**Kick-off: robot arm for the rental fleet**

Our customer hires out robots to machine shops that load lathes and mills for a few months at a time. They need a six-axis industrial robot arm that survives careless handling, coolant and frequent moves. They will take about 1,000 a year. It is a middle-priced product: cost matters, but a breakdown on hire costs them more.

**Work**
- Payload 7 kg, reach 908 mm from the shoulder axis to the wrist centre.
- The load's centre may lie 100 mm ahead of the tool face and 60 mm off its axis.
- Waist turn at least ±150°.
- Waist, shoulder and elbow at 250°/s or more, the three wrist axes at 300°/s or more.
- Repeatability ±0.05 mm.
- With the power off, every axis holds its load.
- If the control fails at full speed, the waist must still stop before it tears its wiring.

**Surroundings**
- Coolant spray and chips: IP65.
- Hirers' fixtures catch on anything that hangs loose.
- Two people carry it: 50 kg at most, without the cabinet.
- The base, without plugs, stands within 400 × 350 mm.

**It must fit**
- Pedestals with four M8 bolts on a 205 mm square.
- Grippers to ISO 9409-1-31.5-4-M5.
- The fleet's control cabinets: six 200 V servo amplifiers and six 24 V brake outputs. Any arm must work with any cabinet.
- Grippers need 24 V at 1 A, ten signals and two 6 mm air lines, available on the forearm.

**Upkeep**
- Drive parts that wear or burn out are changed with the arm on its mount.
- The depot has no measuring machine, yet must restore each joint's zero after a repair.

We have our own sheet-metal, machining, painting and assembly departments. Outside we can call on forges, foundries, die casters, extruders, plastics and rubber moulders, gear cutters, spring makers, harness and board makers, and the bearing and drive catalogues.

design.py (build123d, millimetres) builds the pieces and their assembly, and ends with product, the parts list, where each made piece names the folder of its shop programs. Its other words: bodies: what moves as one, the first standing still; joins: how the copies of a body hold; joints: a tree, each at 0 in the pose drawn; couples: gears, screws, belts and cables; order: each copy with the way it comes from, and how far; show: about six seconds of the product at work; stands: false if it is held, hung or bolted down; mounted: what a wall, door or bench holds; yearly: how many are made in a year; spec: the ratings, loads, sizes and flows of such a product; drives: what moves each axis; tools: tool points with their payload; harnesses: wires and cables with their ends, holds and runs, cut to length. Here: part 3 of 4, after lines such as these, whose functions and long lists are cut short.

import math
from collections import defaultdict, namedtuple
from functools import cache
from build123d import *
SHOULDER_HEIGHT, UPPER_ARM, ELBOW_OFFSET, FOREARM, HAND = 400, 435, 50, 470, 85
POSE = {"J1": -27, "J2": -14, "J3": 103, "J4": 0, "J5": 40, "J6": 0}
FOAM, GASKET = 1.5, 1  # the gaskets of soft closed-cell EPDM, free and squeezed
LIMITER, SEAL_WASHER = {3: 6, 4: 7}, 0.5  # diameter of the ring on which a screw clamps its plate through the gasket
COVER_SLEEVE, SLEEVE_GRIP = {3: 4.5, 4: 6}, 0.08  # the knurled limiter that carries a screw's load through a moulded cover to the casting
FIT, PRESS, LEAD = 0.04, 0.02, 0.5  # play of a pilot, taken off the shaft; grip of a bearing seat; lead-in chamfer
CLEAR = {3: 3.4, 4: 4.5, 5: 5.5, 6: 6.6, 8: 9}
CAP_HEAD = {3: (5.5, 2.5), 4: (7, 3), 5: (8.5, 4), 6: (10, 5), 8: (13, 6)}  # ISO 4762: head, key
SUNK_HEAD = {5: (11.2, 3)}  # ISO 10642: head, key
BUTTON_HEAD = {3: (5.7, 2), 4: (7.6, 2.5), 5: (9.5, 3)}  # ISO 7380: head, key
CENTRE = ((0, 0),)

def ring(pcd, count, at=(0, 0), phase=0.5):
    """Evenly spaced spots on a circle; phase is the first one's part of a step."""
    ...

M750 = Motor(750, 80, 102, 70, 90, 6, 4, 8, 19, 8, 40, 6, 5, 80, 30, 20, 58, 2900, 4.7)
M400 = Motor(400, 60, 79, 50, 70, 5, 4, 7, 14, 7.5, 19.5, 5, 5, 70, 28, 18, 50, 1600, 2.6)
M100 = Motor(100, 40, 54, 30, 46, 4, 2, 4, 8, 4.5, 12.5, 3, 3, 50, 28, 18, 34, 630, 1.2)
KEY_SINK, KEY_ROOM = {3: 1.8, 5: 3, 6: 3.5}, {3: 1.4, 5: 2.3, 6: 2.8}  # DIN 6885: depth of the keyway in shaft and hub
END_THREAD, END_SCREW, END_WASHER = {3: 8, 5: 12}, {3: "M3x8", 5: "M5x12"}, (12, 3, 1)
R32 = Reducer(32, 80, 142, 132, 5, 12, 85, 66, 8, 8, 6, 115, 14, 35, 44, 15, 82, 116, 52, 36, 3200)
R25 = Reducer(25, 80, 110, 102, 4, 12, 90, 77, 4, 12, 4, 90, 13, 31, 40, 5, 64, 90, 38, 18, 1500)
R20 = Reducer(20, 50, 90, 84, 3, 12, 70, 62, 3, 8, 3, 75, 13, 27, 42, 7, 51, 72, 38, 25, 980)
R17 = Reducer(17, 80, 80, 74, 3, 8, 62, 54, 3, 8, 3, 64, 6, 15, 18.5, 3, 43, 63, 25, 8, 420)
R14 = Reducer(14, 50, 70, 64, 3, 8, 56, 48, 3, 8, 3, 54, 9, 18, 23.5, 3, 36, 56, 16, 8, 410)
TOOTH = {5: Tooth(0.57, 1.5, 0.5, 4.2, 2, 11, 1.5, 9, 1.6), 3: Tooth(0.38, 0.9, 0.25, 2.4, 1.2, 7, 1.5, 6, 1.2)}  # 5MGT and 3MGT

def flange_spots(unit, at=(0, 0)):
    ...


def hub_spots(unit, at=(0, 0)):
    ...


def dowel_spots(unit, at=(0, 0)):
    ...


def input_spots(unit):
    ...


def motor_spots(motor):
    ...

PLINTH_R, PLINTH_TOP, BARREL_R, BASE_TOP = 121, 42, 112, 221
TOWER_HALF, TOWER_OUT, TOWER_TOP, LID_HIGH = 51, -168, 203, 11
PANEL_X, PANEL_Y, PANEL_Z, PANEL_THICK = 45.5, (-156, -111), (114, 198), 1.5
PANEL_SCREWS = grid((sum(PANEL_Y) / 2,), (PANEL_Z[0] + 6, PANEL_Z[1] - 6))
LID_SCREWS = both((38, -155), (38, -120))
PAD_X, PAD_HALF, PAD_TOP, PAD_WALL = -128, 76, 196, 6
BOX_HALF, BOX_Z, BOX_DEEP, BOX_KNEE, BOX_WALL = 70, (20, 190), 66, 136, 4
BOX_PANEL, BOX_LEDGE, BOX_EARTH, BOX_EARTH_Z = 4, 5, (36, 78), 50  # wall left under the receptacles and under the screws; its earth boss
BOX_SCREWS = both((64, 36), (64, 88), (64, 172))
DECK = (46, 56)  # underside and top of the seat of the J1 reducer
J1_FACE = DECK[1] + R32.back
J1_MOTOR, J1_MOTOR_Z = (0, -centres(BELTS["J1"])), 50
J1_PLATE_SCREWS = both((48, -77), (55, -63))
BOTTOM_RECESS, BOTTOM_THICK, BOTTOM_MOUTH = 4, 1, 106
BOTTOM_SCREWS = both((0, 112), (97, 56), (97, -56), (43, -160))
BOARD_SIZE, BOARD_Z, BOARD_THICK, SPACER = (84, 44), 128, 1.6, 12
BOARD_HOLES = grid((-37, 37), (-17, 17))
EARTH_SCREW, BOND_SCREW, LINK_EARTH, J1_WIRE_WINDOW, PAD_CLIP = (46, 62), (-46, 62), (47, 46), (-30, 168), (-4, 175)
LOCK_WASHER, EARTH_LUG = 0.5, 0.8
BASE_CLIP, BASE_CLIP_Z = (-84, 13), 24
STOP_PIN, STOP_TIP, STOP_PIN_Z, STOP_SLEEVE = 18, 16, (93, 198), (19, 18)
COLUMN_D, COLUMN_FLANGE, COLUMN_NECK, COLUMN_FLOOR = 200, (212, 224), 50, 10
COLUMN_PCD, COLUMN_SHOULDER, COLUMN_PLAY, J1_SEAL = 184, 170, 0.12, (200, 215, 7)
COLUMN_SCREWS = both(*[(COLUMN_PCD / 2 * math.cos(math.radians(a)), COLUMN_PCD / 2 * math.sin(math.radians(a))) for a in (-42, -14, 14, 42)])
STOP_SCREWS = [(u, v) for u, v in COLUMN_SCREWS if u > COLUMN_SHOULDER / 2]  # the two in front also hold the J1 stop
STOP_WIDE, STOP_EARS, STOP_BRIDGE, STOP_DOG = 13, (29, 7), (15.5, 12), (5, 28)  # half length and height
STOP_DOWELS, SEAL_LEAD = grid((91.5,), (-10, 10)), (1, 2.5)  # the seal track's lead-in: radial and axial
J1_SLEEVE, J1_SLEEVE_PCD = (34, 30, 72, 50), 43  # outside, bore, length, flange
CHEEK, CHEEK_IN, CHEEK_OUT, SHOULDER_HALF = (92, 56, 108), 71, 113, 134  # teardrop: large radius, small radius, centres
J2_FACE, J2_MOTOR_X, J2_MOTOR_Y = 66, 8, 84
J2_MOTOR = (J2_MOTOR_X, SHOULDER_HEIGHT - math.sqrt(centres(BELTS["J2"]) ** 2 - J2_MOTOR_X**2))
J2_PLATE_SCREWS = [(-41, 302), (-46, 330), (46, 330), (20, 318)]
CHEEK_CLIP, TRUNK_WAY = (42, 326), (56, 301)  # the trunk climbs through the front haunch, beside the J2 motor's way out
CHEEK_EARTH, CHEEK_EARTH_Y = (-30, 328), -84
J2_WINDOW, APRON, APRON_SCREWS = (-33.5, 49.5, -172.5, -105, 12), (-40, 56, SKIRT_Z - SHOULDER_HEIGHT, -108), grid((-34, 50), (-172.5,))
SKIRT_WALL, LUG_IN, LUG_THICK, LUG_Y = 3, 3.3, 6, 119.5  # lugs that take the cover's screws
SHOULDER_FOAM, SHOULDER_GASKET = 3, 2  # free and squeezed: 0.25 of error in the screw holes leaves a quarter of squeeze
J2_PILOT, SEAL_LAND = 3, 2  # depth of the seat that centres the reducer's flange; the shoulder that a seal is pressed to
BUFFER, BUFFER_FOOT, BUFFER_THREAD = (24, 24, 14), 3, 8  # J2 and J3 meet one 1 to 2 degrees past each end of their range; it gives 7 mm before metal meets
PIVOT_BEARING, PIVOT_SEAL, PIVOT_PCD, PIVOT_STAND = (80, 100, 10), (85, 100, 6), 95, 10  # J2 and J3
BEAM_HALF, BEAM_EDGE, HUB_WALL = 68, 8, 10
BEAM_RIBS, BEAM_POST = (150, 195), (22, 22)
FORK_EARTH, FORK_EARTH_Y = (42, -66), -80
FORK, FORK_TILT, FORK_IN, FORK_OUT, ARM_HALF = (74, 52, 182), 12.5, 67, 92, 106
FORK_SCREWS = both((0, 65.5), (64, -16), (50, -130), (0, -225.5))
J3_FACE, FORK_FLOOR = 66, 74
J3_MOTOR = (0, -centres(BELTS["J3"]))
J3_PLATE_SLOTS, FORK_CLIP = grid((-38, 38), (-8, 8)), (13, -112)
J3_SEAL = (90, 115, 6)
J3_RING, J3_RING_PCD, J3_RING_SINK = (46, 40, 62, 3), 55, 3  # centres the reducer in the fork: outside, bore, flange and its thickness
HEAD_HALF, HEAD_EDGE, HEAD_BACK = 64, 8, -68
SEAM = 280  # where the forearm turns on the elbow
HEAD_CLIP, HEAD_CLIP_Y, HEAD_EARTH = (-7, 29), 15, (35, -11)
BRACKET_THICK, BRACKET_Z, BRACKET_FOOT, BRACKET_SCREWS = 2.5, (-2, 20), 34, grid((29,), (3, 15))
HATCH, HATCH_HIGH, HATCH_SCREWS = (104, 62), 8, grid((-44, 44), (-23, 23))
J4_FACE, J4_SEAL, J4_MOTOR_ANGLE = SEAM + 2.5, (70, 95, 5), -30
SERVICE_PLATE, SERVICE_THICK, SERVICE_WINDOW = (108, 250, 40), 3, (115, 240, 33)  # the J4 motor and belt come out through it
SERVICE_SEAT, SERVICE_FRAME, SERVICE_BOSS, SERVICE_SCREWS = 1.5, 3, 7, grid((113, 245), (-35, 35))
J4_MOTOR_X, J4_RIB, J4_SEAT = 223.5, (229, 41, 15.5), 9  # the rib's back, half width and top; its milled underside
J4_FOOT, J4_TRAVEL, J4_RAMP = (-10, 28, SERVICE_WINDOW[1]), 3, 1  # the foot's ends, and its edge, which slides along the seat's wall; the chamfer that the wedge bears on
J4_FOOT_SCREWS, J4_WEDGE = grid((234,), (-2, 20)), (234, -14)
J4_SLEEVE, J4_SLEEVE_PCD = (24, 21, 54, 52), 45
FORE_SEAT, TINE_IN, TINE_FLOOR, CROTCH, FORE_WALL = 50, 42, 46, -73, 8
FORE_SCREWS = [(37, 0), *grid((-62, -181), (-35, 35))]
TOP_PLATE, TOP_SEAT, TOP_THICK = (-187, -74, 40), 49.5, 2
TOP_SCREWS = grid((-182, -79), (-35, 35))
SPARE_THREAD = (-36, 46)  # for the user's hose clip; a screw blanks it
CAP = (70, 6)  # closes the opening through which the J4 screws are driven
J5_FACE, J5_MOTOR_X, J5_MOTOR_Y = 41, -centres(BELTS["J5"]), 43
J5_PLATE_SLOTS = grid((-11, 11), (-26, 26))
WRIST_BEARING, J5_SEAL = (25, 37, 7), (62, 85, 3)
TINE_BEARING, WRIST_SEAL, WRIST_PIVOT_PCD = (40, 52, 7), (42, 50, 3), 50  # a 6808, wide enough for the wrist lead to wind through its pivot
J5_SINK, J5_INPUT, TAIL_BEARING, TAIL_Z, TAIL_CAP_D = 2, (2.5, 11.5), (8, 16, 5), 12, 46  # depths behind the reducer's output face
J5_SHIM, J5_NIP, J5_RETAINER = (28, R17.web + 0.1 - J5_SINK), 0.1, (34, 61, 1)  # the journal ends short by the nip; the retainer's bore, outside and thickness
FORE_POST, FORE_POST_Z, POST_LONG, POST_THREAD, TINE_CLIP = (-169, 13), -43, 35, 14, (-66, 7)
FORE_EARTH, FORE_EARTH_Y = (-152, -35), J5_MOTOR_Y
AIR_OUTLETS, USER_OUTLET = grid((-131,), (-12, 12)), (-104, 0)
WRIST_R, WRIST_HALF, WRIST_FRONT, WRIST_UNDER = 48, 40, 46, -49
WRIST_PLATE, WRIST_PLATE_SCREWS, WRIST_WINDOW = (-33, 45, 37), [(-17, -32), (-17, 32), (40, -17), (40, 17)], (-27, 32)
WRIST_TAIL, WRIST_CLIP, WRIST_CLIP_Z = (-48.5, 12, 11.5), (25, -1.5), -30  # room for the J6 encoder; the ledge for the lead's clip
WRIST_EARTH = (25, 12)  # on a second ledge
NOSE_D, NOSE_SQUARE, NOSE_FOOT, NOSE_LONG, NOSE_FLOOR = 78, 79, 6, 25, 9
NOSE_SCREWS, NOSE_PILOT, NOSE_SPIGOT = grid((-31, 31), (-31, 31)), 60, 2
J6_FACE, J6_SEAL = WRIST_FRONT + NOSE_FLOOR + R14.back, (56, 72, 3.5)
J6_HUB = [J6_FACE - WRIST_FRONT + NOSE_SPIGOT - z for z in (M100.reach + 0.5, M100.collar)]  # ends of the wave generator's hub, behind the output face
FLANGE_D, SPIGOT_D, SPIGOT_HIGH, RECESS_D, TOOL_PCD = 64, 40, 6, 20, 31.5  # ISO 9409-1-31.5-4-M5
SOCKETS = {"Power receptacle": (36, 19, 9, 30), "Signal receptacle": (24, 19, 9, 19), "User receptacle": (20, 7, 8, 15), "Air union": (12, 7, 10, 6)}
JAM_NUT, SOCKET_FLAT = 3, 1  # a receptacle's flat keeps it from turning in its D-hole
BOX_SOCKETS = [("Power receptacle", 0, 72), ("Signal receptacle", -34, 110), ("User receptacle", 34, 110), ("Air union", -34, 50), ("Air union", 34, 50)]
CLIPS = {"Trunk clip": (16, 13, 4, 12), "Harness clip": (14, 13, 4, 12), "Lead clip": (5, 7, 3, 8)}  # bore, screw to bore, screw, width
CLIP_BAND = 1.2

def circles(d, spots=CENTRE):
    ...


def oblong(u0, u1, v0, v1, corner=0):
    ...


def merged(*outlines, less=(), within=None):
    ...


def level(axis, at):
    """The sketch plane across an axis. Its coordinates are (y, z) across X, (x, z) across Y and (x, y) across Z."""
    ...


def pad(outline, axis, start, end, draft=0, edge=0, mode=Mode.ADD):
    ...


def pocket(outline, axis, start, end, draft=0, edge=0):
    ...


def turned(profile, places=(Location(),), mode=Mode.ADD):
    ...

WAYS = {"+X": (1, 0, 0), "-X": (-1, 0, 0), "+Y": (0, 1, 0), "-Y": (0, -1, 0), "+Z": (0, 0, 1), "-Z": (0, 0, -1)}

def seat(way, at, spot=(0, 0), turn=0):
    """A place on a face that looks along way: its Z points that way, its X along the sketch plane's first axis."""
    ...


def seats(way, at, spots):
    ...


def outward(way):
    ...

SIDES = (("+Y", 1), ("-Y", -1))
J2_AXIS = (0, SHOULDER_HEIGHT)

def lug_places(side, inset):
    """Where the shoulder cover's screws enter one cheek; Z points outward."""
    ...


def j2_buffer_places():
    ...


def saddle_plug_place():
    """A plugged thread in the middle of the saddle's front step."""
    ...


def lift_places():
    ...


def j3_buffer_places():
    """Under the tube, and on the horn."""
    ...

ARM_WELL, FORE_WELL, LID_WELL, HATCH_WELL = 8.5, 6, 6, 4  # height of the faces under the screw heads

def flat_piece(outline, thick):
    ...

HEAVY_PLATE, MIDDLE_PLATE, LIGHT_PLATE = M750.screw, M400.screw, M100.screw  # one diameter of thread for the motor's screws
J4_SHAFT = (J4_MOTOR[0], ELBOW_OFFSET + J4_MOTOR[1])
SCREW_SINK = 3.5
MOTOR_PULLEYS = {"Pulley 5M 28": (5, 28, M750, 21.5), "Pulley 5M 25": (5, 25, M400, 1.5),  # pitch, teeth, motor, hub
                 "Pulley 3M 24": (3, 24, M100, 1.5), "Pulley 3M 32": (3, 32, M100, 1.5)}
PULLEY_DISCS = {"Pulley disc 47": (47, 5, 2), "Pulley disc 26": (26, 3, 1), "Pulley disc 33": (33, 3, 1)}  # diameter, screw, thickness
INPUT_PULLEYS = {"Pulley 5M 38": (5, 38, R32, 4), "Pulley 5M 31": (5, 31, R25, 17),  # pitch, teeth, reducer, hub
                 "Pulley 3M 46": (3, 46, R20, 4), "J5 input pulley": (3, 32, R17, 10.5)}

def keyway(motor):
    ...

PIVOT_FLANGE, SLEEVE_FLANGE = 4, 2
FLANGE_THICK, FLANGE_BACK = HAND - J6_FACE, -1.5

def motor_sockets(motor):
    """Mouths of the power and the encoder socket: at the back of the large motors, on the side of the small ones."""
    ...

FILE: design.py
@cache
def make_rotor(motor):
    r, drum, disc, code, s, b = (motor.shaft - 0.01) / 2, motor.side / 4, 0.3 * motor.side, 0.27 * motor.cap, -motor.stator, -motor.stator - motor.brake
    with BuildPart() as rotor:
        turned([(0, b - 4), (code, b - 4), (code, b - 2), (r, b - 2), (r, s - 7.7), (disc, s - 7.7), (disc, s - 4.3), (r, s - 4.3), (r, s + 8.1), (drum, s + 8.1),
                (drum, -motor.flange - 4.1), (r + 1.5, -motor.flange - 4.1), (r + 1.5, motor.collar), (r, motor.collar), (r, motor.reach - LEAD), (r - LEAD, motor.reach), (0, motor.reach)])
        pocket(oblong(motor.shaft / 2 - KEY_SINK[motor.key], motor.shaft, -motor.key / 2, motor.key / 2), "Z", motor.collar, motor.reach)
        pocket(circles(motor.end), "Z", motor.reach - END_THREAD[motor.end], motor.reach)
    return rotor.part


def make_key(motor):
    return flat_piece(oblong(0, motor.key, -motor.key / 2, motor.key / 2), motor.reach - motor.collar)


# ================================================================ bought strain-wave units: output face on z = 0, the unit toward +z
HUB_THREAD, DOWEL_SINK, HAT = {8: 12, 4: 10, 3: 7}, {6: 6, 4: 6, 3: 4}, 2.5
# those of J3 and J5 stand 5 mm or more out of their fork, to be gripped and drawn before the link slides out
DOWELS = {"Dowel 6": (6, 16), "Dowel 4": (4, 20), "Dowel 3": (3, 8), "Long dowel 3": (3, 14), "J5 tail pin": (8, 12)}


def roller_race(unit, play):
    middle, v, r = (unit.front + unit.back - HAT) / 2, unit.size / 9, unit.race / 2 + play
    return [(r, middle - v), (r + v, middle), (r, middle + v)]


@cache
def make_circular_spline(unit):
    hub, race, gear, bore, back = (unit.hub - FIT) / 2, (unit.race - FIT) / 2, unit.gear / 2 + 0.05, unit.shaft / 2 + 0.04, unit.back - HAT - 0.5
    with BuildPart() as spline:
        turned([(bore, 0), (hub - LEAD, 0), (hub, LEAD), (hub, unit.front + 1), (race, unit.front + 1), *roller_race(unit, -FIT / 2), (race, back),
                (gear, back), (gear, unit.web), (bore, unit.web)])
        pocket(circles(unit.hub_screw, hub_spots(unit)), "Z", 0, HUB_THREAD[unit.hub_screw])
        pocket(circles(unit.dowel, dowel_spots(unit)), "Z", 0, DOWEL_SINK[unit.dowel])
        if unit is R20:
            pocket(circles(3, ring(J4_SLEEVE_PCD, 4)), "Z", 0, 6)
        if unit is R25:
            pocket(circles(J3_RING[0]), "Z", 0, J3_RING_SINK + 0.5)
        if unit is R17:
            pocket(circles(WRIST_BEARING[1]), "Z", 0, J5_SINK)
            pocket(circles(WRIST_BEARING[1] - 4), "Z", 0, unit.web)
    return spline.part


@cache
def make_output_bearing(unit):
    race, back = unit.race / 2 + FIT / 2, unit.back - HAT
    with BuildPart() as bearing:
        turned([(race, unit.front), ((unit.d - FIT) / 2, unit.front), ((unit.d - FIT) / 2, back), (race, back), *roller_race(unit, FIT / 2)[::-1]])
        pocket(circles(CLEAR[unit.screw], flange_spots(unit)), "Z", unit.front, back)
        if unit is R32:
            pocket(circles(unit.screw, ring(unit.pcd, unit.screws, phase=0)), "Z", unit.front, back)
    return bearing.part


@cache
def make_flexspline(unit):
    gear, pilot, bore, hat, wall = unit.gear / 2, (unit.pilot - FIT) / 2, unit.shaft / 2 + 0.04, unit.back - HAT, unit.size / 40
    with BuildPart() as flexspline:
        turned([(gear - wall, unit.web + 0.5), (gear, unit.web + 0.5), (gear, hat), (unit.d / 2, hat), (unit.d / 2, unit.back), (pilot, unit.back),
                (pilot, unit.length - LEAD), (pilot - LEAD, unit.length), (bore, unit.length), (bore, unit.back), (gear - wall, unit.back)])
        pocket(circles(CLEAR[unit.screw], flange_spots(unit)), "Z", hat, unit.back)
        if unit is R32:
            pocket(circles(CLEAR[unit.screw], ring(unit.pcd, unit.screws, phase=0)), "Z", hat, unit.back)
        if unit is R17:
            pocket(circles(TAIL_CAP_D), "Z", unit.back, unit.length)
    return flexspline.part


def input_face(unit):
    """Where the pulley is bolted on, and which way is into the shaft."""
    return (unit.length, -1) if unit in (R32, R20) else (J5_INPUT[0] * (unit is R17), 1)


@cache
def make_wave_generator(unit):
    r, cam, bore = (unit.shaft - 0.01) / 2, unit.gear / 2 - unit.size / 40 - 0.05, unit.bore / 2
    start, end = {R25: (0, unit.length), R17: J5_INPUT, R14: (1, J6_HUB[1])}.get(unit, (1, unit.length))
    cam_back, collar = unit.web + 0.35 * unit.size, min(unit.back - 0.1, end)
    with BuildPart() as generator:
        turned([(bore, start), (r, start), (r, unit.web + 0.1), (cam, unit.web + 0.1), (cam, cam_back), (r + 2, cam_back), (r + 2, collar), (r, collar), (r, end), (bore, end)])
        if unit is R14:  # the Oldham coupling between its keyed hub and its cam isn't drawn
            pocket(circles(END_WASHER[0] + 1), "Z", start, J6_HUB[0])
            pocket(keyway(M100), "Z", start, end)
        else:
            face, way = input_face(unit)
            pocket(circles(unit.bore + 3), "Z", face, face + 2 * way)
            pocket(circles(3, input_spots(unit)), "Z", face, face + 7 * way)
    return generator.part


def tail_cap_profile():
    """In the J5 reducer's frame."""
    r, seat_r, floor = (TAIL_CAP_D + 2 * PRESS) / 2, (TAIL_BEARING[1] - PRESS / 4) / 2, TAIL_Z + TAIL_BEARING[2]
    return [(seat_r + 0.3, TAIL_Z), (seat_r + 2.5, TAIL_Z), (seat_r + 2.5, R17.back), (r - LEAD, R17.back), (r, R17.back + LEAD), (r, R17.length),
            (seat_r - 1, R17.length), (seat_r - 1, floor), (seat_r, floor), (seat_r, TAIL_Z + 0.3)]


def make_j5_bearing_cap():  # closes the back of the open J5 reducer and carries the tail bearing
    with BuildPart() as cap:
        turned(tail_cap_profile())
    return cap.part


def make_j5_bearing_retainer():  # lies under the heads of the J5 reducer's screws
    bore, outside, thick = J5_RETAINER
    return flat_piece(merged(circles(outside), less=[circles(bore), circles(CLEAR[3], hub_spots(R17) + dowel_spots(R17))]), thick)


# ================================================================ standard parts
def hexagon(across):
    with BuildSketch(mode=Mode.PRIVATE) as sketch:
        RegularPolygon(across / 2, 6, major_radius=False)
    return sketch.sketch


def shank(m, long):
    return [(0, -long), (0.38 * m, -long), (m / 2, 0.12 * m - long), (m / 2, 0)]


@cache
def make_screw(m, long):
    head, key = CAP_HEAD[m]
    with BuildPart() as screw:
        turned([*shank(m, long), (head / 2, 0), (head / 2, 0.9 * m), (0.45 * head, m), (0, m)])
        pocket(hexagon(key), "Z", 0.45 * m, m)
    return screw.part


@cache
def make_button_screw(m, long):
    head, key = BUTTON_HEAD[m]
    with BuildPart() as screw:
        turned([*shank(m, long), (head / 2, 0), (head / 2, 0.08 * m), (0.45 * head, 0.22 * m), (0.2 * head, 0.55 * m), (0, 0.55 * m)])
        pocket(hexagon(key), "Z", 0.15 * m, m)
    return screw.part


def make_sunk_screw(m, long):
    head, key = SUNK_HEAD[m]
    with BuildPart() as screw:
        turned([*shank(m, long)[:-1], (m / 2, (m - head) / 2), (head / 2, 0), (0, 0)])
        pocket(hexagon(key), "Z", -0.45 * m, 0)
    return screw.part


@cache
def make_set_screw(m, long):
    with BuildPart() as screw:
        turned([*shank(m, long), (0, 0)])
        pocket(hexagon(m / 2), "Z", -0.45 * m, 0)
    return screw.part


@cache
def make_dowel(d, long):
    with BuildPart() as dowel:
        extrude(circles(d), long)
        chamfer(dowel.edges().filter_by(GeomType.CIRCLE), d / 10)
    return dowel.part


def bearing_ring_profile(sizes, outer):
    bore, outside, width = sizes
    seated, parting = (outside if outer else bore) / 2, bore / 2 + 0.16 * (outside - bore) + 0.05 * outer
    return [(parting, width), (seated, width), (seated, 0), (parting, 0)]

def make_bearing_ring(sizes, outer):
    with BuildPart() as half:
        turned(bearing_ring_profile(sizes, outer))
    return half.part


def make_pivot_bearing_ring(sizes, outer):
    profile = bearing_ring_profile(sizes, outer)
    r, width = profile[0]
    with BuildPart() as half:
        turned([*profile, (r, width / 2 - 2), (r + 2, width / 2), (r, width / 2 + 2)])
    return half.part


@cache
def make_seal(sizes):
    """As sold: the lip is 0.5 under its shaft's size and the case 0.2 over its bore's."""
    b, r, width, lip = sizes[0] / 2, sizes[1] / 2 + 0.1, sizes[2], 0.4 * sizes[2]
    with BuildPart() as seal:
        turned([(r - 1.5, 0), (r, 0), (r, width), (b + 1, width), (b - 0.25, lip + 0.5), (b - 0.25, lip), (b + 1.5, lip), (b + 2.2, width - 1.2), (r - 1.5, width - 1.2)])
    return seal.part


def make_sealing_cap(sizes):  # the steel cup inside the rubber isn't drawn
    r, width = sizes[0] / 2 + 0.22, sizes[1]
    with BuildPart() as cap:
        turned([(r - 1, 0), (r, 0), (r, width), (0, width), (0, width - 1), (r - 1, width - 1)])
    return cap.part


@cache
def make_spacer(m, long):
    with BuildPart() as spacer:
        extrude(hexagon(CAP_HEAD[m][0]), long)
        turned([*shank(m, 6), (0, 0)])
        pocket(circles(m), "Z", long - 8, long)
    return spacer.part


@cache
def make_clip(name):
    bore, reach, m, width = CLIPS[name]
    middle = [(reach, bore / 2 + CLIP_BAND)]
    with BuildPart() as clip:
        pad(merged(circles(bore + 2 * CLIP_BAND, middle), oblong(-m - 1, reach, 0, 2 * CLIP_BAND), less=[circles(bore, middle)]), "Y", -width / 2, width / 2)
        pocket(circles(CLEAR[m]), "Z", 0, 2 * CLIP_BAND)
    return clip.part


@cache
def make_socket(name):  # contacts, collets and the bayonet for the mating plug aren't drawn
    """The flange, which has its own seal, bears on the panel's inner face at z = 0."""
    thread, out, inside, bore = SOCKETS[name]
    r, b = thread / 2, bore / 2
    with BuildPart() as socket:
        turned([(0, -inside), (r, -inside), (r, -2), (r + 2.5, -2), (r + 2.5, 0), (r, 0), (r, out), (b, out), (b, out - 9), (0, out - 9)])
        if name == "Air union":
            pocket(circles(4), "Z", -inside, 0)
        else:
            pocket(oblong(r - SOCKET_FLAT, 2 * r, -r, r), "Z", 0, out)
    return socket.part


@cache
def make_jam_nut(name):
    thread = SOCKETS[name][0]
    return flat_piece(merged(hexagon(round(1.15 * thread + 2)), less=[circles(thread)]), JAM_NUT)


def make_earth_lock_washer():
    return flat_piece(merged(circles(8), less=[circles(4.3)]), LOCK_WASHER)


def make_sealing_washer():
    return flat_piece(merged(circles(7), less=[circles(3.2)]), SEAL_WASHER)


def make_limiter_ring(m):
    return flat_piece(merged(circles(LIMITER[m]), less=[circles(m + 0.2)]), GASKET)


def make_cover_sleeve(m, long):  # its knurl isn't drawn
    with BuildPart() as sleeve:
        extrude(circles(COVER_SLEEVE[m]), long)
        pocket(circles(m + 0.3), "Z", 0, long)
    return sleeve.part


def make_j5_shim():
    return flat_piece(merged(circles(J5_SHIM[0]), less=[circles(WRIST_BEARING[0] + FIT)]), J5_SHIM[1])


def make_j1_buffer():
    return flat_piece(merged(circles(STOP_SLEEVE[0]), less=[circles(STOP_TIP - 0.5)]), STOP_SLEEVE[1])


def make_buffer():
    long, wide, high = BUFFER
    with BuildPart() as buffer:
        pad(oblong(-long / 2, long / 2, -wide / 2, wide / 2, 4), "Z", 0, high, 2, 1.5)
        with Locations((0, 0, high)):
            CounterBoreHole(CLEAR[4] / 2, 4, high - BUFFER_FOOT)
    return buffer.part


BASE = Rot(0, 0, -90)
SHOULDER = BASE * Rot(0, 0, POSE["J1"])
ARM = SHOULDER * Pos(0, 0, SHOULDER_HEIGHT) * Rot(0, POSE["J2"], 0)
ARM_END = ARM * Pos(0, 0, UPPER_ARM)
FORKS = ARM_END * Rot(0, FORK_TILT, 0)
ELBOW = ARM_END * Rot(0, POSE["J3"] - 90, 0)
FORE = ELBOW * Pos(FOREARM, 0, ELBOW_OFFSET) * Rot(POSE["J4"], 0, 0)
WRIST = FORE * Rot(0, POSE["J5"], 0)
FLANGE = WRIST * Rot(POSE["J6"], 0, 0)
X, Y, Z = WAYS["+X"], WAYS["+Y"], WAYS["+Z"]


def point(frame, *at):
    return list((frame * Pos(*(at or (0, 0, 0)))).position)


def heading(frame, way=Z):
    return list(Vector(point(frame, *way)) - frame.position)


# ================================================================ where each copy goes, in the order of assembly
PLACES, BODIES, JOINS = defaultdict(list), defaultdict(list), []


def place(piece, body, at):
    PLACES[piece].append(at)
    BODIES[body].append(f"{piece}-{len(PLACES[piece])}")
    return BODIES[body][-1]


def fit(piece, body, frame, places=(Location(),), way=None, travel=60, into=None, path=None):
    """One step: the copies come in along their own Z, or along way; into names the copy that they are pressed into."""
    names = [place(piece, body, frame * at) for at in places]
    JOINS.extend([name, into, "press"] for name in names if into)
    if path:
        return [{"put": names, "path": [heading(frame, move) for move in path]}]
    return [{"put": names, "from": heading(frame, WAYS[way]) if way else heading(frame * places[0]), "travel": travel}]


def screws(size, body, frame, way, at, spots, travel=60, path=None, kind="Screw"):
    return fit(f"{kind} {size}", body, frame, seats(way, at, spots), travel=travel, path=path)


def group(name, steps, frame, way, travel):
    return [{"group": name, "steps": steps}, {"put": ["@" + name], "from": heading(frame, WAYS[way]), "travel": travel}]


MOTORS = {  # motor, the body that carries it, its place
    "J1": (M750, "base", BASE * seat("-Z", J1_MOTOR_Z, J1_MOTOR)),
    "J2": (M750, "shoulder", SHOULDER * seat("+Y", J2_MOTOR_Y, J2_MOTOR, 180)),
    "J3": (M400, "upper arm", FORKS * seat("+Y", FORK_FLOOR, J3_MOTOR, 180)),
    "J4": (M100, "elbow", ELBOW * seat("+X", J4_MOTOR_X, J4_SHAFT)),
    "J5": (M100, "forearm", FORE * seat("+Y", J5_MOTOR_Y, (J5_MOTOR_X, 0))),
    "J6": (M100, "wrist", WRIST * seat("+X", WRIST_FRONT - NOSE_SPIGOT, turn=180)),
}
PARTS = defaultdict(dict)  # the copies that make up each joint's drive


def fit_motor(joint):
    motor, body, at = MOTORS[joint]
    parts = {part: place(f"Motor {motor.watts} W {part}", f"{joint} rotor" if part == "rotor" else body, at) for part in ("stator", "rotor", "brake", "encoder")}
    PARTS[joint].update(parts)
    return [{"put": list(parts.values()), "from": heading(at, WAYS["-Z"]), "travel": 60}]


def motor_screws(joint, size, travel=140):
    motor, body, at = MOTORS[joint]
    return screws(size, body, at, "-Z", -motor.flange, motor_spots(motor), travel)


def fit_key(joint):
    motor, _, at = MOTORS[joint]
    return fit(f"Key {motor.key}", f"{joint} rotor", at * Pos(motor.shaft / 2 - KEY_SINK[motor.key], 0, motor.collar))


def fit_shaft_end(joint, disc, thick, z):
    motor, _, at = MOTORS[joint]
    return fit(disc, f"{joint} rotor", at * Pos(0, 0, z)) + screws(END_SCREW[motor.end], f"{joint} rotor", at, "+Z", z + thick, CENTRE, kind="Button screw")


def fit_shaft_pulley(joint, name, disc):
    """J1's pulley goes on teeth first."""
    (pitch, _, motor, hub), at = MOTOR_PULLEYS[name], MOTORS[joint][2]
    end = motor.collar + hub + TOOTH[pitch].face
    steps = fit(name, f"{joint} rotor", at, [seat("-Z", end) if joint == "J1" else seat("+Z", motor.collar)], "+Z")
    PARTS[joint]["rotor pulley"] = steps[0]["put"][0]
    return fit_key(joint) + steps + fit_shaft_end(joint, disc, PULLEY_DISCS[disc][2], end)


def fit_input_pulley(joint, name, at, size):
    pitch, _, unit, hub = INPUT_PULLEYS[name]
    steps = fit(name, f"{joint} input", at)
    PARTS[joint]["input pulley"] = steps[0]["put"][0]
    return steps + screws(size, f"{joint} input", at, "+Z", hub + TOOTH[pitch].face - SCREW_SINK, input_spots(unit))


def fit_belt(joint, middle):
    """middle: the place of the large pulley's mid-plane."""
    _, body, motor = MOTORS[joint]
    toward = (middle.inverse() * motor).position
    return [{"put": [place(f"{joint} belt", body, middle * Rot(0, 0, math.degrees(math.atan2(toward.Y, toward.X))))], "in_place": "threaded"}]


def fit_reducer(joint, unit, flange_body, flange_at, hub_body, hub_at, way):
    parts = {part: place(f"Reducer {unit.size} {part}", body, at) for part, body, at in (
        ("flexspline", flange_body, flange_at), ("output bearing", flange_body, flange_at),
        ("circular spline", hub_body, hub_at), ("wave generator", "J6 rotor" if joint == "J6" else f"{joint} input", flange_at))}
    PARTS[joint].update(parts)
    return [{"put": list(parts.values()), "from": heading(flange_at, WAYS[way]), "travel": 80}]


def bolt_hub(joint, unit, body, at, wall, size, travel=60, dowel="Dowel"):
    """Dowels and screws through a wall into a reducer's output face."""
    # the dowels are m6 in H7 holes, a transition fit, and are set with retaining compound
    dowels = seats("-Z", DOWEL_SINK[unit.dowel], dowel_spots(unit))
    return (fit(f"{dowel} {unit.dowel}", body, at, dowels, travel=travel, into=PARTS[joint]["circular spline"])
            + screws(size, body, at, "-Z", -wall, hub_spots(unit), travel))


def fit_bearing(name, housing, outer_body, inner_body, at, travel=40):
    """The outer ring is pressed to its shoulder, with retaining compound against the housing's growth when warm."""
    outer, inner = place(f"{name} outer ring", outer_body, at), place(f"{name} inner ring", inner_body, at)
    JOINS.append([outer, housing, "press"])
    return [{"put": [outer, inner], "from": heading(at), "travel": travel}]


def fit_buffers(name, body, frame, places):
    return [step for at in places for step in fit(name, body, frame * at, travel=30) + screws("M4x10", body, frame * at, "+Z", BUFFER_FOOT, CENTRE, 30, kind="Button screw")]


def fit_earth(body, at):
    return fit("Earth lock washer", body, at) + fit("Earth screw M4x8", body, at * Pos(0, 0, LOCK_WASHER + EARTH_LUG))


def fit_clip(name, body, at, size):
    """Clips that lie behind a hollow pivot come in along its axis; the cheek's comes in beside a lug."""
    aside = [move for hold, shift in (("cheek", (-10, 0, 0)), ("beam", (-25, -5, 0)), ("head", (-7, 20, 0))) if at == CLIP_AT[hold][2] for move in ((0, 0, 4), shift)]
    return fit(name, body, at, path=[*aside, (0, 0, 120)]) + screws(size, body, at, "+Z", 2 * CLIP_BAND, CENTRE, 120)


def fit_socket(name, body, at, wall):
    return fit(name, body, at * Pos(0, 0, -wall), way="-Z", travel=90) + fit(f"{name} nut", body, at)


def stick(piece, body, at, on=None, way="+Z", travel=60):
    """Self-adhesive foam; it goes on the body's casting unless another copy is named."""
    steps = fit(piece, body, at, way=way, travel=travel)
    JOINS.append([steps[0]["put"][0], on or f"{body.capitalize()}-1", "glue"])
    return steps


def sleeved(cover, body, at, m, well, spots, gap=GASKET, path=((0, 0, 60),)):
    """A moulded cover with its sleeves pressed in; they reach through the gasket and stand on the casting."""
    steps = fit(cover, body, at * Pos(0, 0, gap))
    copy = steps[0]["put"][0]
    steps += fit(f"Cover sleeve M{m}x{gap + well:g}", body, at, seats("+Z", 0, spots), travel=20, into=copy)
    return [{"group": copy.lower(), "steps": steps}, {"put": ["@" + copy.lower()], "path": [heading(at, move) for move in path]}]


def close(cover, seal, body, at, m, well, spots, gap=GASKET):
    return stick(seal, body, at) + sleeved(cover, body, at, m, well, spots, gap)


def close_plate(plate, seal, body, frame, way, at, thick, size, spots, travel=60):
    """A flat plate on its gasket and limiter rings, on a face that looks along way."""
    side, face = outward(way), frame * level(way[1], at).location
    return [*stick(seal, body, face * Pos(0, 0, min(0, side * FOAM)), way=f"{way[0]}Z", travel=travel),
            *fit(f"Limiter ring {size[:2]}", body, frame, seats(way, at, spots), travel=travel),
            *fit(plate, body, face * Pos(0, 0, min(GASKET, side * (GASKET + thick))), way=f"{way[0]}Z", travel=travel),
            *screws(size, body, frame, way, at + side * (GASKET + thick), spots, kind="Button screw")]


CLIP_AT = {  # clip, body, place, screw
    "base": ("Trunk clip", "base", BASE * seat("-Z", BASE_CLIP_Z, BASE_CLIP, 90), "M4x10"),
    "cheek": ("Trunk clip", "shoulder", SHOULDER * seat("-Y", -BEAM_HALF - PIVOT_STAND, CHEEK_CLIP), "M4x8"),
    "beam": ("Trunk clip", "upper arm", ARM * seat("-Y", J2_FACE - HUB_WALL - POST_LONG, BEAM_POST, 20), "M4x8"),
    "fork": ("Trunk clip", "upper arm", FORKS * seat("-Y", -FORK_FLOOR, FORK_CLIP, 180), "M4x8"),
    "head": ("Harness clip", "elbow", ELBOW * seat("-Y", HEAD_CLIP_Y, HEAD_CLIP, 210), "M4x10"),
    "post": ("Harness clip", "forearm", FORE * seat("+Z", FORE_POST_Z + POST_LONG, FORE_POST, -90), "M4x8"),
    "tine": ("Lead clip", "forearm", FORE * seat("-Y", -TINE_FLOOR, TINE_CLIP, -90), "M3x6"),
    "wrist": ("Lead clip", "wrist", WRIST * seat("-Z", WRIST_CLIP_Z, WRIST_CLIP, 180), "M3x8"),
    "pad": ("Lead clip", "base", BASE * seat("-X", PAD_X, PAD_CLIP, 90), "M3x8"),
}
BOX_AT, BOARD_AT = BASE * seat("-X", PAD_X - GASKET, turn=180), BASE * seat("-X", PAD_X - SPACER, (0, BOARD_Z), 180)
TOP_FACE = TOP_SEAT + GASKET + TOP_THICK
EARTH_AT = {  # body, place: the lug points along X
    "earth": ("base", BASE * seat("-X", PAD_X, EARTH_SCREW, -75)),
    "strap": ("base", BASE * seat("-X", PAD_X, BOND_SCREW, 90)),
    "box": ("base", BOX_AT * seat("-Z", BOX_EARTH_Z, BOX_EARTH, -70)),
    "base": ("base", BASE * seat("-X", PAD_X, LINK_EARTH, 170)),
    "shoulder": ("shoulder", SHOULDER * seat("-Y", CHEEK_EARTH_Y, CHEEK_EARTH)),
    "upper arm": ("upper arm", FORKS * seat("-Y", FORK_EARTH_Y, FORK_EARTH, 200)),
    "elbow": ("elbow", ELBOW * seat("-X", HEAD_BACK, HEAD_EARTH, 180)),
    "forearm": ("forearm", FORE * seat("+Y", FORE_EARTH_Y, FORE_EARTH, -90)),
    "wrist": ("wrist", WRIST * seat("-Z", WRIST_CLIP_Z, WRIST_EARTH, 180)),
}


def waist_steps():
    flange_at, hub_at = BASE * seat("-Z", J1_FACE, turn=180 / R32.screws), SHOULDER * seat("-Z", J1_FACE)
    floor = J1_FACE + COLUMN_FLOOR
    stop_at = SHOULDER * seat("-Z", COLUMN_FLANGE[0], (COLUMN_PCD / 2, 0))
    return [
        *fit("Base", "base", BASE),
        *group("J1 motor", [
            *fit("J1 motor plate", "base", BASE * Pos(0, 0, J1_MOTOR_Z - HEAVY_PLATE)),
            *fit_motor("J1"), *motor_screws("J1", "M6x14"),
            *fit_shaft_pulley("J1", "Pulley 5M 28", "Pulley disc 47")], BASE, "-Z", 200),
        *screws("M5x14", "base", BASE, "-Z", J1_MOTOR_Z - HEAVY_PLATE, J1_PLATE_SCREWS),
        *fit("J1 stop bush", "base", BASE * Pos(-COLUMN_PCD / 2, 0, STOP_PIN_Z[0]), travel=140, into="Base-1"),
        *fit("J1 stop pin", "base", BASE * Pos(-COLUMN_PCD / 2, 0, STOP_PIN_Z[0]), travel=140, into="J1 stop bush-1"),
        *fit("J1 buffer", "base", BASE * Pos(-COLUMN_PCD / 2, 0, STOP_PIN_Z[1] - STOP_SLEEVE[1]), into="J1 stop pin-1"),
        *fit("J1 seal", "base", BASE * Pos(0, 0, BASE_TOP - J1_SEAL[2] - 1), into="Base-1"),
        *group("shoulder", [
            *fit("Shoulder", "shoulder", SHOULDER),
            *fit("J2 motor plate", "shoulder", SHOULDER, [seat("-Y", J2_MOTOR_Y + HEAVY_PLATE)], path=[(0, 3, 0), (0, 0, 75), (0, 50, 0)]),
            *screws("M5x14", "shoulder", SHOULDER, "+Y", J2_MOTOR_Y + HEAVY_PLATE, J2_PLATE_SCREWS),
            *fit_buffers("J2 buffer", "shoulder", SHOULDER, j2_buffer_places()),
            *fit("Set screw M6x6", "shoulder", SHOULDER * saddle_plug_place() * Pos(0, 0, LEAD)),
            *fit("Screw M8x10", "shoulder", SHOULDER, lift_places()[2:]),
            *group("J1 column", [
                *fit("J1 column", "shoulder", SHOULDER),
                *fit_reducer("J1", R32, "base", flange_at, "shoulder", hub_at, "+Z"),
                *bolt_hub("J1", R32, "shoulder", hub_at, COLUMN_FLOOR, "M8x20", 160),
                *fit("J1 sleeve", "shoulder", SHOULDER * Pos(0, 0, floor), travel=210),
                *screws("M3x8", "shoulder", SHOULDER, "+Z", floor + SLEEVE_FLANGE, ring(J1_SLEEVE_PCD, 4), 140)], SHOULDER, "-Z", 40),
            *screws("M6x25", "shoulder", SHOULDER, "-Z", COLUMN_FLANGE[0], [spot for spot in COLUMN_SCREWS if spot not in STOP_SCREWS]),
            *fit("Dowel 6", "shoulder", SHOULDER, seats("-Z", COLUMN_FLANGE[0] + 8, STOP_DOWELS), into="J1 column-1"),
            *fit("J1 stop", "shoulder", stop_at),
            *screws("M6x30", "shoulder", SHOULDER, "-Z", COLUMN_FLANGE[0] - STOP_EARS[1], STOP_SCREWS)], BASE, "+Z", 220),
        *screws("M5x20", "base", BASE, "-Z", DECK[0], flange_spots(R32), 80),
        *fit_input_pulley("J1", "Pulley 5M 38", flange_at * Pos(0, 0, R32.length), "M3x16"),
        *fit_belt("J1", flange_at * Pos(0, 0, R32.length + 10)),
    ]


def shoulder_steps():
    flange_at, hub_at = SHOULDER * seat("+Y", J2_FACE, J2_AXIS), ARM * seat("+Y", J2_FACE)
    pivot_at, seal = SHOULDER * seat("-Y", -BEAM_HALF - PIVOT_STAND, J2_AXIS), -BEAM_HALF + PIVOT_SEAL[2]
    return [
        *fit("Pivot seal", "shoulder", SHOULDER, [seat("-Y", CHEEK_IN + SEAL_LAND + PIVOT_SEAL[2], J2_AXIS)], "+Y", into="Shoulder-1"),
        *group("upper arm", [
            *fit("Upper arm", "upper arm", ARM),
            *fit_bearing("Pivot bearing", "Upper arm-1", "upper arm", "shoulder", ARM * seat("-Y", seal + PIVOT_BEARING[2])),
            *fit("Pivot seal", "upper arm", ARM * seat("-Y", seal), into="Upper arm-1"),
            *group("J3 motor", [
                *fit("J3 motor plate", "upper arm", MOTORS["J3"][2]),
                *fit_motor("J3"), *motor_screws("J3", "M5x12"),
                *fit_shaft_pulley("J3", "Pulley 5M 25", "Pulley disc 47")], ARM, "+Y", 160),
            *screws("M4x12", "upper arm", MOTORS["J3"][2], "+Z", MIDDLE_PLATE, J3_PLATE_SLOTS)], ARM, "+Z", 200),
        *fit_reducer("J2", R32, "shoulder", flange_at, "upper arm", hub_at, "+Z"),
        *screws("M5x30", "shoulder", flange_at, "+Z", R32.back, flange_spots(R32)),
        *bolt_hub("J2", R32, "upper arm", hub_at, HUB_WALL, "M8x20", 210),
        *fit("Spacer M4x35", "upper arm", ARM * seat("-Y", J2_FACE - HUB_WALL, BEAM_POST), travel=190),
        *fit("Arm pivot", "shoulder", pivot_at, travel=80),
        *screws("M4x10", "shoulder", pivot_at, "+Z", PIVOT_FLANGE, ring(PIVOT_PCD, 6)),
        *fit_input_pulley("J2", "Pulley 5M 38", flange_at * Pos(0, 0, R32.length), "M3x16"),
        *group("J2 motor", [*fit_motor("J2"), *fit_shaft_pulley("J2", "Pulley 5M 28", "Pulley disc 47")], SHOULDER, "-Y", 260),
        *motor_screws("J2", "M6x14", 220),
        *fit_belt("J2", flange_at * Pos(0, 0, R32.length + 9.5)),
    ]


def elbow_steps():
    flange_at, hub_at = ELBOW * seat("-Y", J3_FACE), ARM_END * seat("-Y", J3_FACE)
    pivot_at, seal = ARM_END * seat("-Y", -FORK_FLOOR), -HEAD_HALF + PIVOT_SEAL[2]
    roll = ELBOW * Pos(0, 0, ELBOW_OFFSET)
    roll_at = roll * seat("-X", J4_FACE)
    ring_at = ARM_END * seat("+Y", FORK_FLOOR, turn=90)
    wedge = J4_SEAT - LIGHT_PLATE + J4_FOOT[0] + J4_RAMP - J4_WEDGE[1] - SUNK_HEAD[5][0] / 2  # its cone lies on the foot's chamfer
    return [
        *group("elbow", [
            *fit("Elbow", "elbow", ELBOW),
            *fit_bearing("Pivot bearing", "Elbow-1", "elbow", "upper arm", ELBOW * seat("-Y", seal + PIVOT_BEARING[2])),
            *fit("Pivot seal", "elbow", ELBOW * seat("-Y", seal), into="Elbow-1"),
            *fit_reducer("J3", R25, "elbow", flange_at, "upper arm", hub_at, "-Z"),
            *screws("M4x25", "elbow", flange_at, "-Z", R25.front, flange_spots(R25)),
            *fit("J3 seal", "elbow", ELBOW * seat("+Y", HEAD_HALF - J3_SEAL[2]), into="Elbow-1"),
            *group("J4 drive", [
                *fit_reducer("J4", R20, "elbow", roll_at, "forearm", FORE * seat("-X", J4_FACE - FOREARM), "-Z"),
                *fit("J4 sleeve", "forearm", FORE * seat("+X", J4_FACE - FOREARM), travel=80),
                *screws("M3x6", "forearm", FORE, "+X", J4_FACE - FOREARM + SLEEVE_FLANGE, ring(J4_SLEEVE_PCD, 4)),
                *fit_input_pulley("J4", "Pulley 3M 46", roll_at * Pos(0, 0, R20.length), "M3x12")], roll, "+X", 80),
            *screws("M3x20", "elbow", roll, "+X", J4_FACE - R20.front, flange_spots(R20)),
            *fit("J4 seal", "elbow", roll * seat("+X", SEAM - 1 - J4_SEAL[2]), into="Elbow-1"),
            {"group": "J4 motor", "steps": [
                *fit("J4 motor plate", "elbow", ELBOW),
                *fit_motor("J4"), *motor_screws("J4", "M4x8"),
                *fit_shaft_pulley("J4", "Pulley 3M 24", "Pulley disc 26")]},
            {"put": ["@J4 motor"], "path": [heading(roll, move) for move in ((-12, 0, 0), (0, -22, 0), (0, 0, -110))]},
            *screws("M4x10", "elbow", ELBOW, "-Z", J4_SEAT - LIGHT_PLATE, J4_FOOT_SCREWS),
            *fit_belt("J4", roll_at * Pos(0, 0, R20.length + 7.5)),
            *screws("M5x12", "elbow", ELBOW, "-Z", wedge, [J4_WEDGE], kind="Wedge screw"),
            *fit_buffers("J3 buffer", "elbow", ELBOW, j3_buffer_places())], FORKS, "+Z", 170),
        *fit("J3 centring ring", "upper arm", ring_at),
        *screws("M3x8", "upper arm", ring_at, "+Z", J3_RING[3], ring(J3_RING_PCD, 3)),
        *fit("Arm pivot", "upper arm", pivot_at),
        *screws("M4x10", "upper arm", pivot_at, "+Z", PIVOT_FLANGE, ring(PIVOT_PCD, 6)),
        *bolt_hub("J3", R25, "upper arm", hub_at, FORK_FLOOR - J3_FACE, "M4x16"),
        *fit_input_pulley("J3", "Pulley 5M 31", flange_at * Rot(180, 0, 0), "M3x30"),
        *fit_belt("J3", flange_at * Pos(0, 0, -22.5)),
    ]


def wrist_steps():
    flange_at, hub_at, pivot_at = WRIST * seat("-Y", J5_FACE), FORE * seat("-Y", J5_FACE), FORE * seat("-Y", -TINE_FLOOR)
    twist_at, tool_at = WRIST * seat("-X", J6_FACE, turn=180), FLANGE * seat("-X", J6_FACE)
    return [
        *fit("Forearm", "forearm", FORE, way="+X"),
        *bolt_hub("J4", R20, "forearm", FORE * seat("-X", J4_FACE - FOREARM), FORE_WALL - 2, "M3x12", 250),
        *fit("Sealing cap", "forearm", FORE * seat("+X", CROTCH - CAP[1]), travel=140, into="Forearm-1"),
        *fit("Spacer M4x35", "forearm", FORE * seat("+Z", FORE_POST_Z, FORE_POST), travel=110),
        *group("J5 motor", [
            *fit("J5 motor plate", "forearm", MOTORS["J5"][2]),
            *fit_motor("J5"), *motor_screws("J5", "M4x8"),
            *fit_shaft_pulley("J5", "Pulley 3M 32", "Pulley disc 33")], FORE, "+Y", 120),
        *screws("M3x10", "forearm", MOTORS["J5"][2], "+Z", LIGHT_PLATE, J5_PLATE_SLOTS),
        *group("wrist", [
            *fit("Wrist", "wrist", WRIST),
            *fit("Wrist seal", "wrist", WRIST, [seat("-Y", WRIST_SEAL[2] - WRIST_HALF)], "+Y", 90, into="Wrist-1"),
            *fit_bearing("Tine bearing", "Wrist-1", "wrist", "forearm", WRIST * seat("+Y", WRIST_SEAL[2] - WRIST_HALF), 90),
            *group("J5 reducer", [
                *fit_reducer("J5", R17, "wrist", flange_at, "forearm", hub_at, "-Z"),
                *fit("J5 tail pin", "J5 input", flange_at, [seat("-Z", TAIL_Z + TAIL_BEARING[2])], "+Z", into=PARTS["J5"]["wave generator"]),
                *group("J5 bearing cap", [
                    *fit("J5 bearing cap", "wrist", flange_at, into=PARTS["J5"]["flexspline"]),
                    *fit_bearing("Tail bearing", "J5 bearing cap-1", "wrist", "J5 input", flange_at * seat("-Z", TAIL_Z + TAIL_BEARING[2]))], flange_at, "+Z", 30)], flange_at, "-Z", 60),
            *screws("M3x16", "wrist", flange_at, "-Z", R17.front, flange_spots(R17), kind="Button screw"),
            *fit("J5 seal", "wrist", WRIST * seat("+Y", WRIST_HALF - J5_SEAL[2]), into="Wrist-1"),
            *group("J6 drive", [
                *fit("J6 housing", "wrist", WRIST * seat("+X", WRIST_FRONT)),
                *fit_motor("J6"), *motor_screws("J6", "M4x8"), *fit_key("J6"),
                *fit_reducer("J6", R14, "wrist", twist_at, "flange", tool_at, "-Z"),
                *fit_shaft_end("J6", "Shaft end washer", END_WASHER[2], M100.reach + 0.5),
                *screws("M3x16", "wrist", twist_at, "-Z", R14.front, flange_spots(R14)),
                *fit("J6 seal", "wrist", WRIST * seat("+X", WRIST_FRONT + NOSE_LONG - J6_SEAL[2]), into="J6 housing-1"),
                *fit("Tool flange", "flange", FLANGE * seat("+X", J6_FACE)),
                *fit("Flange cap", "flange", FLANGE * seat("+X", J6_FACE), into="Tool flange-1"),
                *bolt_hub("J6", R14, "flange", tool_at, FLANGE_THICK - SPIGOT_HIGH - SCREW_SINK, "M3x8")], WRIST, "+X", 110),
            *fit("Earth lock washer", "wrist", WRIST, seats("+X", WRIST_FRONT + NOSE_FOOT - LOCK_WASHER, NOSE_SCREWS)),
            *screws("M4x12", "wrist", WRIST, "+X", WRIST_FRONT + NOSE_FOOT, NOSE_SCREWS)], FORE, "+X", 130),
        *fit("J5 shim", "J5 input", FORE * seat("+Y", J5_FACE - J5_SINK - J5_SHIM[1])),
        *fit_bearing("Wrist bearing", "Forearm-1", "forearm", "J5 input", FORE * seat("+Y", J5_FACE - J5_SINK)),
        *fit("J5 bearing retainer", "forearm", FORE * seat("+Y", TINE_FLOOR)),
        *fit("Wrist pivot", "forearm", pivot_at),
        *screws("M3x8", "forearm", pivot_at, "+Z", PIVOT_FLANGE, ring(WRIST_PIVOT_PCD, 4)),
        *bolt_hub("J5", R17, "forearm", hub_at, TINE_FLOOR - J5_FACE + J5_RETAINER[2], "M3x12", dowel="Long dowel"),
        *fit_input_pulley("J5", "J5 input pulley", flange_at * seat("-Z", J5_INPUT[0]), "M3x20"),
        *fit_belt("J5", flange_at * Pos(0, 0, -11.5)),
        *screws("M3x4", "forearm", FORE, "+Z", 48, [SPARE_THREAD]),
    ]


def wiring_steps():
    return [
        *fit("Spacer M3x12", "base", BOARD_AT, seats("+Z", -SPACER, BOARD_HOLES)),
        *fit("Encoder board", "base", BOARD_AT),
        *screws("M3x6", "base", BOARD_AT, "+Z", BOARD_THICK, BOARD_HOLES),
        *fit("Clip bracket", "elbow", ELBOW, [seat("-Y", HEAD_CLIP_Y + BRACKET_THICK)], path=[(-2, 0, 0), (0, -12, 0), (0, 0, -17), (-110, 0, 0)]),
        *screws("M3x8", "elbow", ELBOW, "-X", HEAD_BACK - BRACKET_THICK, BRACKET_SCREWS),
        *[step for name, earth in EARTH_AT.items() if name != "box" for step in fit_earth(*earth)],
        *[step for clip in CLIP_AT.values() for step in fit_clip(*clip)],
    ]

def cover_steps():
    left, right = SHOULDER * seat("+Y", CHEEK_OUT, J2_AXIS, 180), SHOULDER * seat("-Y", -CHEEK_OUT, J2_AXIS)
    steps = [
        *stick("Box gasket", "base", BOX_AT * Pos(0, 0, -GASKET)),
        *fit("Limiter ring M4", "base", BOX_AT, seats("+Z", -GASKET, BOX_SCREWS)),
        *group("connector box", [
            *fit("Connector box", "base", BOX_AT), *fit_earth(*EARTH_AT["box"]),
            *[step for name, u, v in BOX_SOCKETS for step in fit_socket(name, "base", BOX_AT * Pos(u, v, BOX_DEEP), BOX_PANEL)]], BOX_AT, "+Z", 60),
        *screws("M4x16", "base", BOX_AT, "+Z", BOX_LEDGE, BOX_SCREWS, 90),
        *stick("Top gasket", "forearm", FORE * Pos(0, 0, TOP_SEAT)),
        *fit("Limiter ring M4", "forearm", FORE, seats("+Z", TOP_SEAT, TOP_SCREWS)),
        *group("top plate", [
            *fit("Top plate", "forearm", FORE * Pos(0, 0, TOP_SEAT + GASKET)),
            *fit_socket("User receptacle", "forearm", FORE * Pos(*USER_OUTLET, TOP_FACE), TOP_THICK),
            *[step for spot in AIR_OUTLETS for step in fit_socket("Air union", "forearm", FORE * Pos(*spot, TOP_FACE), TOP_THICK)]], FORE, "+Z", 40),
        *screws("M4x10", "forearm", FORE, "+Z", TOP_FACE, TOP_SCREWS, kind="Button screw"),
        *close_plate("Bottom plate", "Bottom gasket", "base", BASE, "-Z", BOTTOM_RECESS, BOTTOM_THICK, "M3x6", BOTTOM_SCREWS),
        *close_plate("Base panel", "Panel gasket", "base", BASE, "+X", PANEL_X, PANEL_THICK, "M3x6", PANEL_SCREWS),
        *stick("Lid gasket", "base", BASE * Pos(0, 0, TOWER_TOP), way="-Y"),
        *sleeved("Tower lid", "base", BASE * Pos(0, 0, TOWER_TOP), 3, LID_WELL, LID_SCREWS, path=[(0, 0, 2), (0, -60, 0)]),
        *screws("M3x12", "base", BASE, "+Z", TOWER_TOP + GASKET + LID_WELL, LID_SCREWS, path=[(0, 0, 18), (0, -70, 0)]),
        *close("Elbow cover", "Elbow gasket", "elbow", ELBOW * seat("-X", HEAD_BACK), 3, HATCH_WELL, HATCH_SCREWS),
        *screws("M3x10", "elbow", ELBOW, "-X", HEAD_BACK - GASKET - HATCH_WELL, HATCH_SCREWS),
        *close_plate("Service plate", "Service gasket", "elbow", ELBOW, "-Z", SERVICE_SEAT, SERVICE_THICK, "M4x10", SERVICE_SCREWS),
        *close_plate("Wrist plate", "Wrist gasket", "wrist", WRIST, "-Z", WRIST_UNDER, TOP_THICK, "M3x8", WRIST_PLATE_SCREWS, 15),
        *stick("Shoulder gasket", "shoulder", left), *fit("Shoulder cover", "shoulder", left * Pos(0, 0, SHOULDER_GASKET)),
        *close("J2 motor cover", "J2 motor gasket", "shoulder", right, 3, SKIRT_WALL, APRON_SCREWS, SHOULDER_GASKET),
        *screws("M3x10", "shoulder", right, "+Z", SHOULDER_GASKET + SKIRT_WALL, APRON_SCREWS),
    ]
    for way, side in SIDES:
        upright = 90 + 90 * side
        for at in lug_places(side, 0):
            steps += fit("Sealing washer", "shoulder", SHOULDER * at, travel=20)
            steps += fit("Patch screw M3x8", "shoulder", SHOULDER * at * Pos(0, 0, SEAL_WASHER), travel=20)
        steps += close("Arm cover", "Arm gasket", "upper arm", FORKS * seat(way, side * FORK_OUT, turn=upright), 4, ARM_WELL, FORK_SCREWS)
        steps += screws("M4x16", "upper arm", FORKS, way, side * (FORK_OUT + GASKET + ARM_WELL), FORK_SCREWS)
        steps += close("Forearm cover", "Forearm gasket", "forearm", FORE * seat(way, side * FORE_SEAT), 3, FORE_WELL, FORE_SCREWS)
        steps += screws("M3x12", "forearm", FORE, way, side * (FORE_SEAT + GASKET + FORE_WELL), FORE_SCREWS)
    return steps


# No anaerobic locker comes near the PC-ABS covers. Their screws go in dry and clamp the sleeves, M4 at 1.5 N m and M3 at 0.6 N m (137 MPa on the casting);
# the plastic bears only the gasket's push, about 5 MPa. Those round the shoulder covers' skirts have a polyamide patch (DIN 267-28) and take 0.25 N m (14 MPa).
# The earth screws and the J6 housing's go in dry, on toothed washers and bare metal.
# Every other screw goes in with medium thread locker, which also seals the threads that run through a wall, and has cured before the covers go on;
# the faces under the reducers, the pivots, the column, the J6 housing and the tool flange get liquid gasket. Neither is listed as a join
ORDER = waist_steps() + shoulder_steps() + elbow_steps() + wrist_steps() + wiring_steps() + cover_steps()


# ================================================================ wiring
# The controller stands in its own cabinet with the six servo amplifiers, the brake outputs and the stop circuit that cuts them.
#   Motors    3 x 200 V from amplifiers 1 to 6, by the power receptacle: J1 and J2 4.7 A, J3 2.6 A, J4 to J6 1.2 A; 3 times that at the peak
#   Brakes    24 V from brake outputs 1 to 6, by the power receptacle: 0.4 A each at most; they close when the supply drops
#   Encoders  5 V, 0.6 A from the controller, by the signal receptacle and the encoder board's 1.1 A fuse; supply and serial pair under one screen
#   Hand      24 V, 1 A and 13 signals from user receptacle to user receptacle in four screened cables, and two 6 mm air lines
#   Earth     from the power receptacle to the base and to motors 1 to 5; a strap bonds the connector box. An AWG16 conductor runs from the base to an earth screw on
#             each link, and on as AWG20 to the wrist and AWG24 to its motor; each lug is sized for the two wires crimped in it, so a loose screw doesn't break the chain
#   Origin    the arm's data go to the controller on an RS-485 pair, DATA_A and DATA_B
#   Screens   FG: by their drain wires to the frame, at the board's spacer, the encoders' housings and the receptacles' shells
# The trunk parts at plugs in the connector box and in the forearm. Each plug on its far end passes the J1 and J4 sleeves, so it goes in tested,
# and is drawn back through J4 when that belt is changed; the J1 belt slips over its near end.
ENCODER_NETS = {joint: ["+5V", "GND", f"MR{joint[1]}", f"MRR{joint[1]}", "FG"] for joint in MOTORS}
BOARD_PINS = {"J1": ["VIN", "GND", "VIN", "GND", *[net for nets in ENCODER_NETS.values() for net in nets[2:4]], "DATA_A", "DATA_B", "FG"],
              "J2": [net for nets in list(ENCODER_NETS.values())[1:] for net in nets[:4]] + ["FG"] * 5, "J3": ENCODER_NETS["J1"]}
HAND_NETS = ["+24V", "0V", *[f"HAND{k}" for k in range(1, 14)]]
MOTOR_WIRE, CORE_COLOURS = {750: "AWG20", 400: "AWG22", 100: "AWG24"}, ("red", "black", "orange", "violet")
PAIR_COLOURS = ("red", "red", "brown", "orange", "yellow", "blue", "violet", "grey", "pink", "black")  # each but the last is twisted with a white wire
MOTOR_PLUGS = {"J1": ("waist", 0), "J2": ("arm", 0), "J3": ("arm", 6), "J4": ("head", 0), "J5": ("head", 6), "J6": ("head", 12)}  # plug, pins before the motor's
PLUG_PAIRS = {  # kind, body, place: Z points along the trunk's half
    "waist": ("Micro-Fit 2x3", "base", BASE * seat("+Z", 84, (-135, 34), 90)),
    "arm": ("Micro-Fit 2x6", "base", BASE * seat("-Z", 80, (-135, 16), 90)),
    "head": ("Micro-Fit 2x9", "base", BASE * seat("-Z", 80, (-135, -11), 90)),
    "hand": ("DF11 2x10", "base", BASE * seat("-Z", 92, (-158, -27), 90)),
    "hand A": ("DF11 2x5", "forearm", FORE * seat("-Y", 30, (-142, 4))),
    "hand B": ("DF11 2x5", "forearm", FORE * seat("-Y", 30, (-142, -5))),
    "J6 motor": ("Micro-Fit 2x3", "forearm", FORE * seat("-X", -116, (-44, 35))),
    "J6 encoder": ("DF11 2x3", "forearm", FORE * seat("-X", -116, (-46, 25))),
}


def motor_ends(*joints):
    ends = {}
    for joint in joints:
        motor, _, at = MOTORS[joint]
        carriers = (PARTS[joint]["encoder" if motor.side > 40 else "brake"], PARTS[joint]["encoder"])
        for name, plug, on, mouth in zip(("motor", "encoder"), ("Micro-Fit 2x3", "JST GH 5"), carriers, motor_sockets(motor)):
            ends[name + joint[1]] = {"on": on, "by": plug, "at": point(at * mouth), "out": heading(at * mouth), "row": heading(at * mouth, X), "keyed": "label"}
    return ends


def plug_ends(other, way, *names):
    """One half of each inline pair; other is the harness that has the second."""
    return {f"{name} plug": {"body": body, "by": kind, "at": point(at), "out": heading(at, WAYS[way]), "row": heading(at, X), "mates": f"{other}.{name} plug", "keyed": "label"}
            for name, (kind, body, at) in PLUG_PAIRS.items() if name in names}


def earth_end(name, on):
    at = EARTH_AT[name][1]
    return {"on": on, "by": "ring M4", "at": point(at, 0, 0, LOCK_WASHER), "out": heading(at, X), "row": heading(at)}


def link_earths(*links):
    return {f"{link} earth": earth_end(link, f"{link.capitalize()}-1") for link in links}


def panel_end(name, copy, pins=0, **more):
    """The back of a receptacle, with its solder cups in rings (the 16th of a user receptacle is its shell's tag), or of an air union."""
    back = PLACES[name][copy - 1] * Pos(0, 0, -SOCKETS[name][2])
    end = {"on": f"{name}-{copy}", "by": "solder" if pins else "fitting", "at": point(back), "out": heading(back, WAYS["-Z"]), **more}
    cups = [(0, 0), *[spot for k in (1, 2, 3) for spot in ring(6 * k, 6 * k)]][:pins]
    return {**end, "pins": {str(k + 1): point(back, *cup, 0) for k, cup in enumerate(cups)}} if pins else end


def clips(*holds):
    """Each is opened, put round its bundle when that has been threaded, and closed by its screw."""
    held = {}
    for hold in holds:
        name, _, at, _ = CLIP_AT[hold]
        (bore, reach, _, _), copy = CLIPS[name], f"{name}-{PLACES[name].index(at) + 1}"
        held[hold] = {"by": copy, "after": copy, "at": point(at, reach, 0, bore / 2 + CLIP_BAND), "along": heading(at, Y)}
    return held


def breakout(frame, at, along):
    return {"at": point(frame, *at), "along": heading(frame, along)}


def led(frame, *spots):
    return [point(frame, *spot) for spot in spots]


def coiled(frame, axis, first, last, about=(0, 0)):
    """Turns round a joint's axis, which open and close as it moves; first and last are (place along the axis, radius, angle)."""
    count = math.ceil(abs(last[2] - first[2]) / 60)
    stations = [[a + (b - a) * k / count for a, b in zip(first, last)] for k in range(count + 1)]
    return [point(frame * level(axis, at).location, *ring(2 * radius, 1, about, angle / 360)[0], 0) for at, radius, angle in stations]


def braided(*via):
    return {"via": list(via), "cover": "braid"}


def motor_wires(joint, start, end, before=0, before_end=0):
    """Fine-stranded cores; before: the pins that come before theirs. The links' earth conductor serves J6."""
    motor, axis = MOTORS[joint][0], joint[1]
    size = MOTOR_WIRE[motor.watts]
    cores = [(f"U{axis}", size, "red", motor.amps), (f"V{axis}", size, "white", motor.amps), (f"W{axis}", size, "black", motor.amps),
             ("PE", size, "green-yellow", 0), (f"BK{axis}+", "AWG26", "yellow", 0.4), (f"BK{axis}-", "AWG26", "blue", 0.4)]
    return [[net, f"{start}.{before + pin}", f"{end}.{before_end + pin}", f"{gauge} PTFE flex {colour}", amps]
            for pin, (net, gauge, colour, amps) in enumerate(cores, 1) if (joint, net) != ("J6", "PE")]


def screened(nets, start, end, before=0, before_end=0, drain=None):
    """Four cores, and the drain wire on the pin after them unless it starts on another."""
    cores = [[net, str(before + pin), str(before_end + pin), colour, 1 if net in HAND_NETS[:2] else 0.1] for pin, (net, colour) in enumerate(zip(nets, CORE_COLOURS), 1)]
    return {"kind": "4x0.08 twisted screened robot cable", "d": 2.8, "from": start, "to": end, "cores": cores + [["FG", str(drain or before + 5), str(before_end + 5), "screen", 0]]}
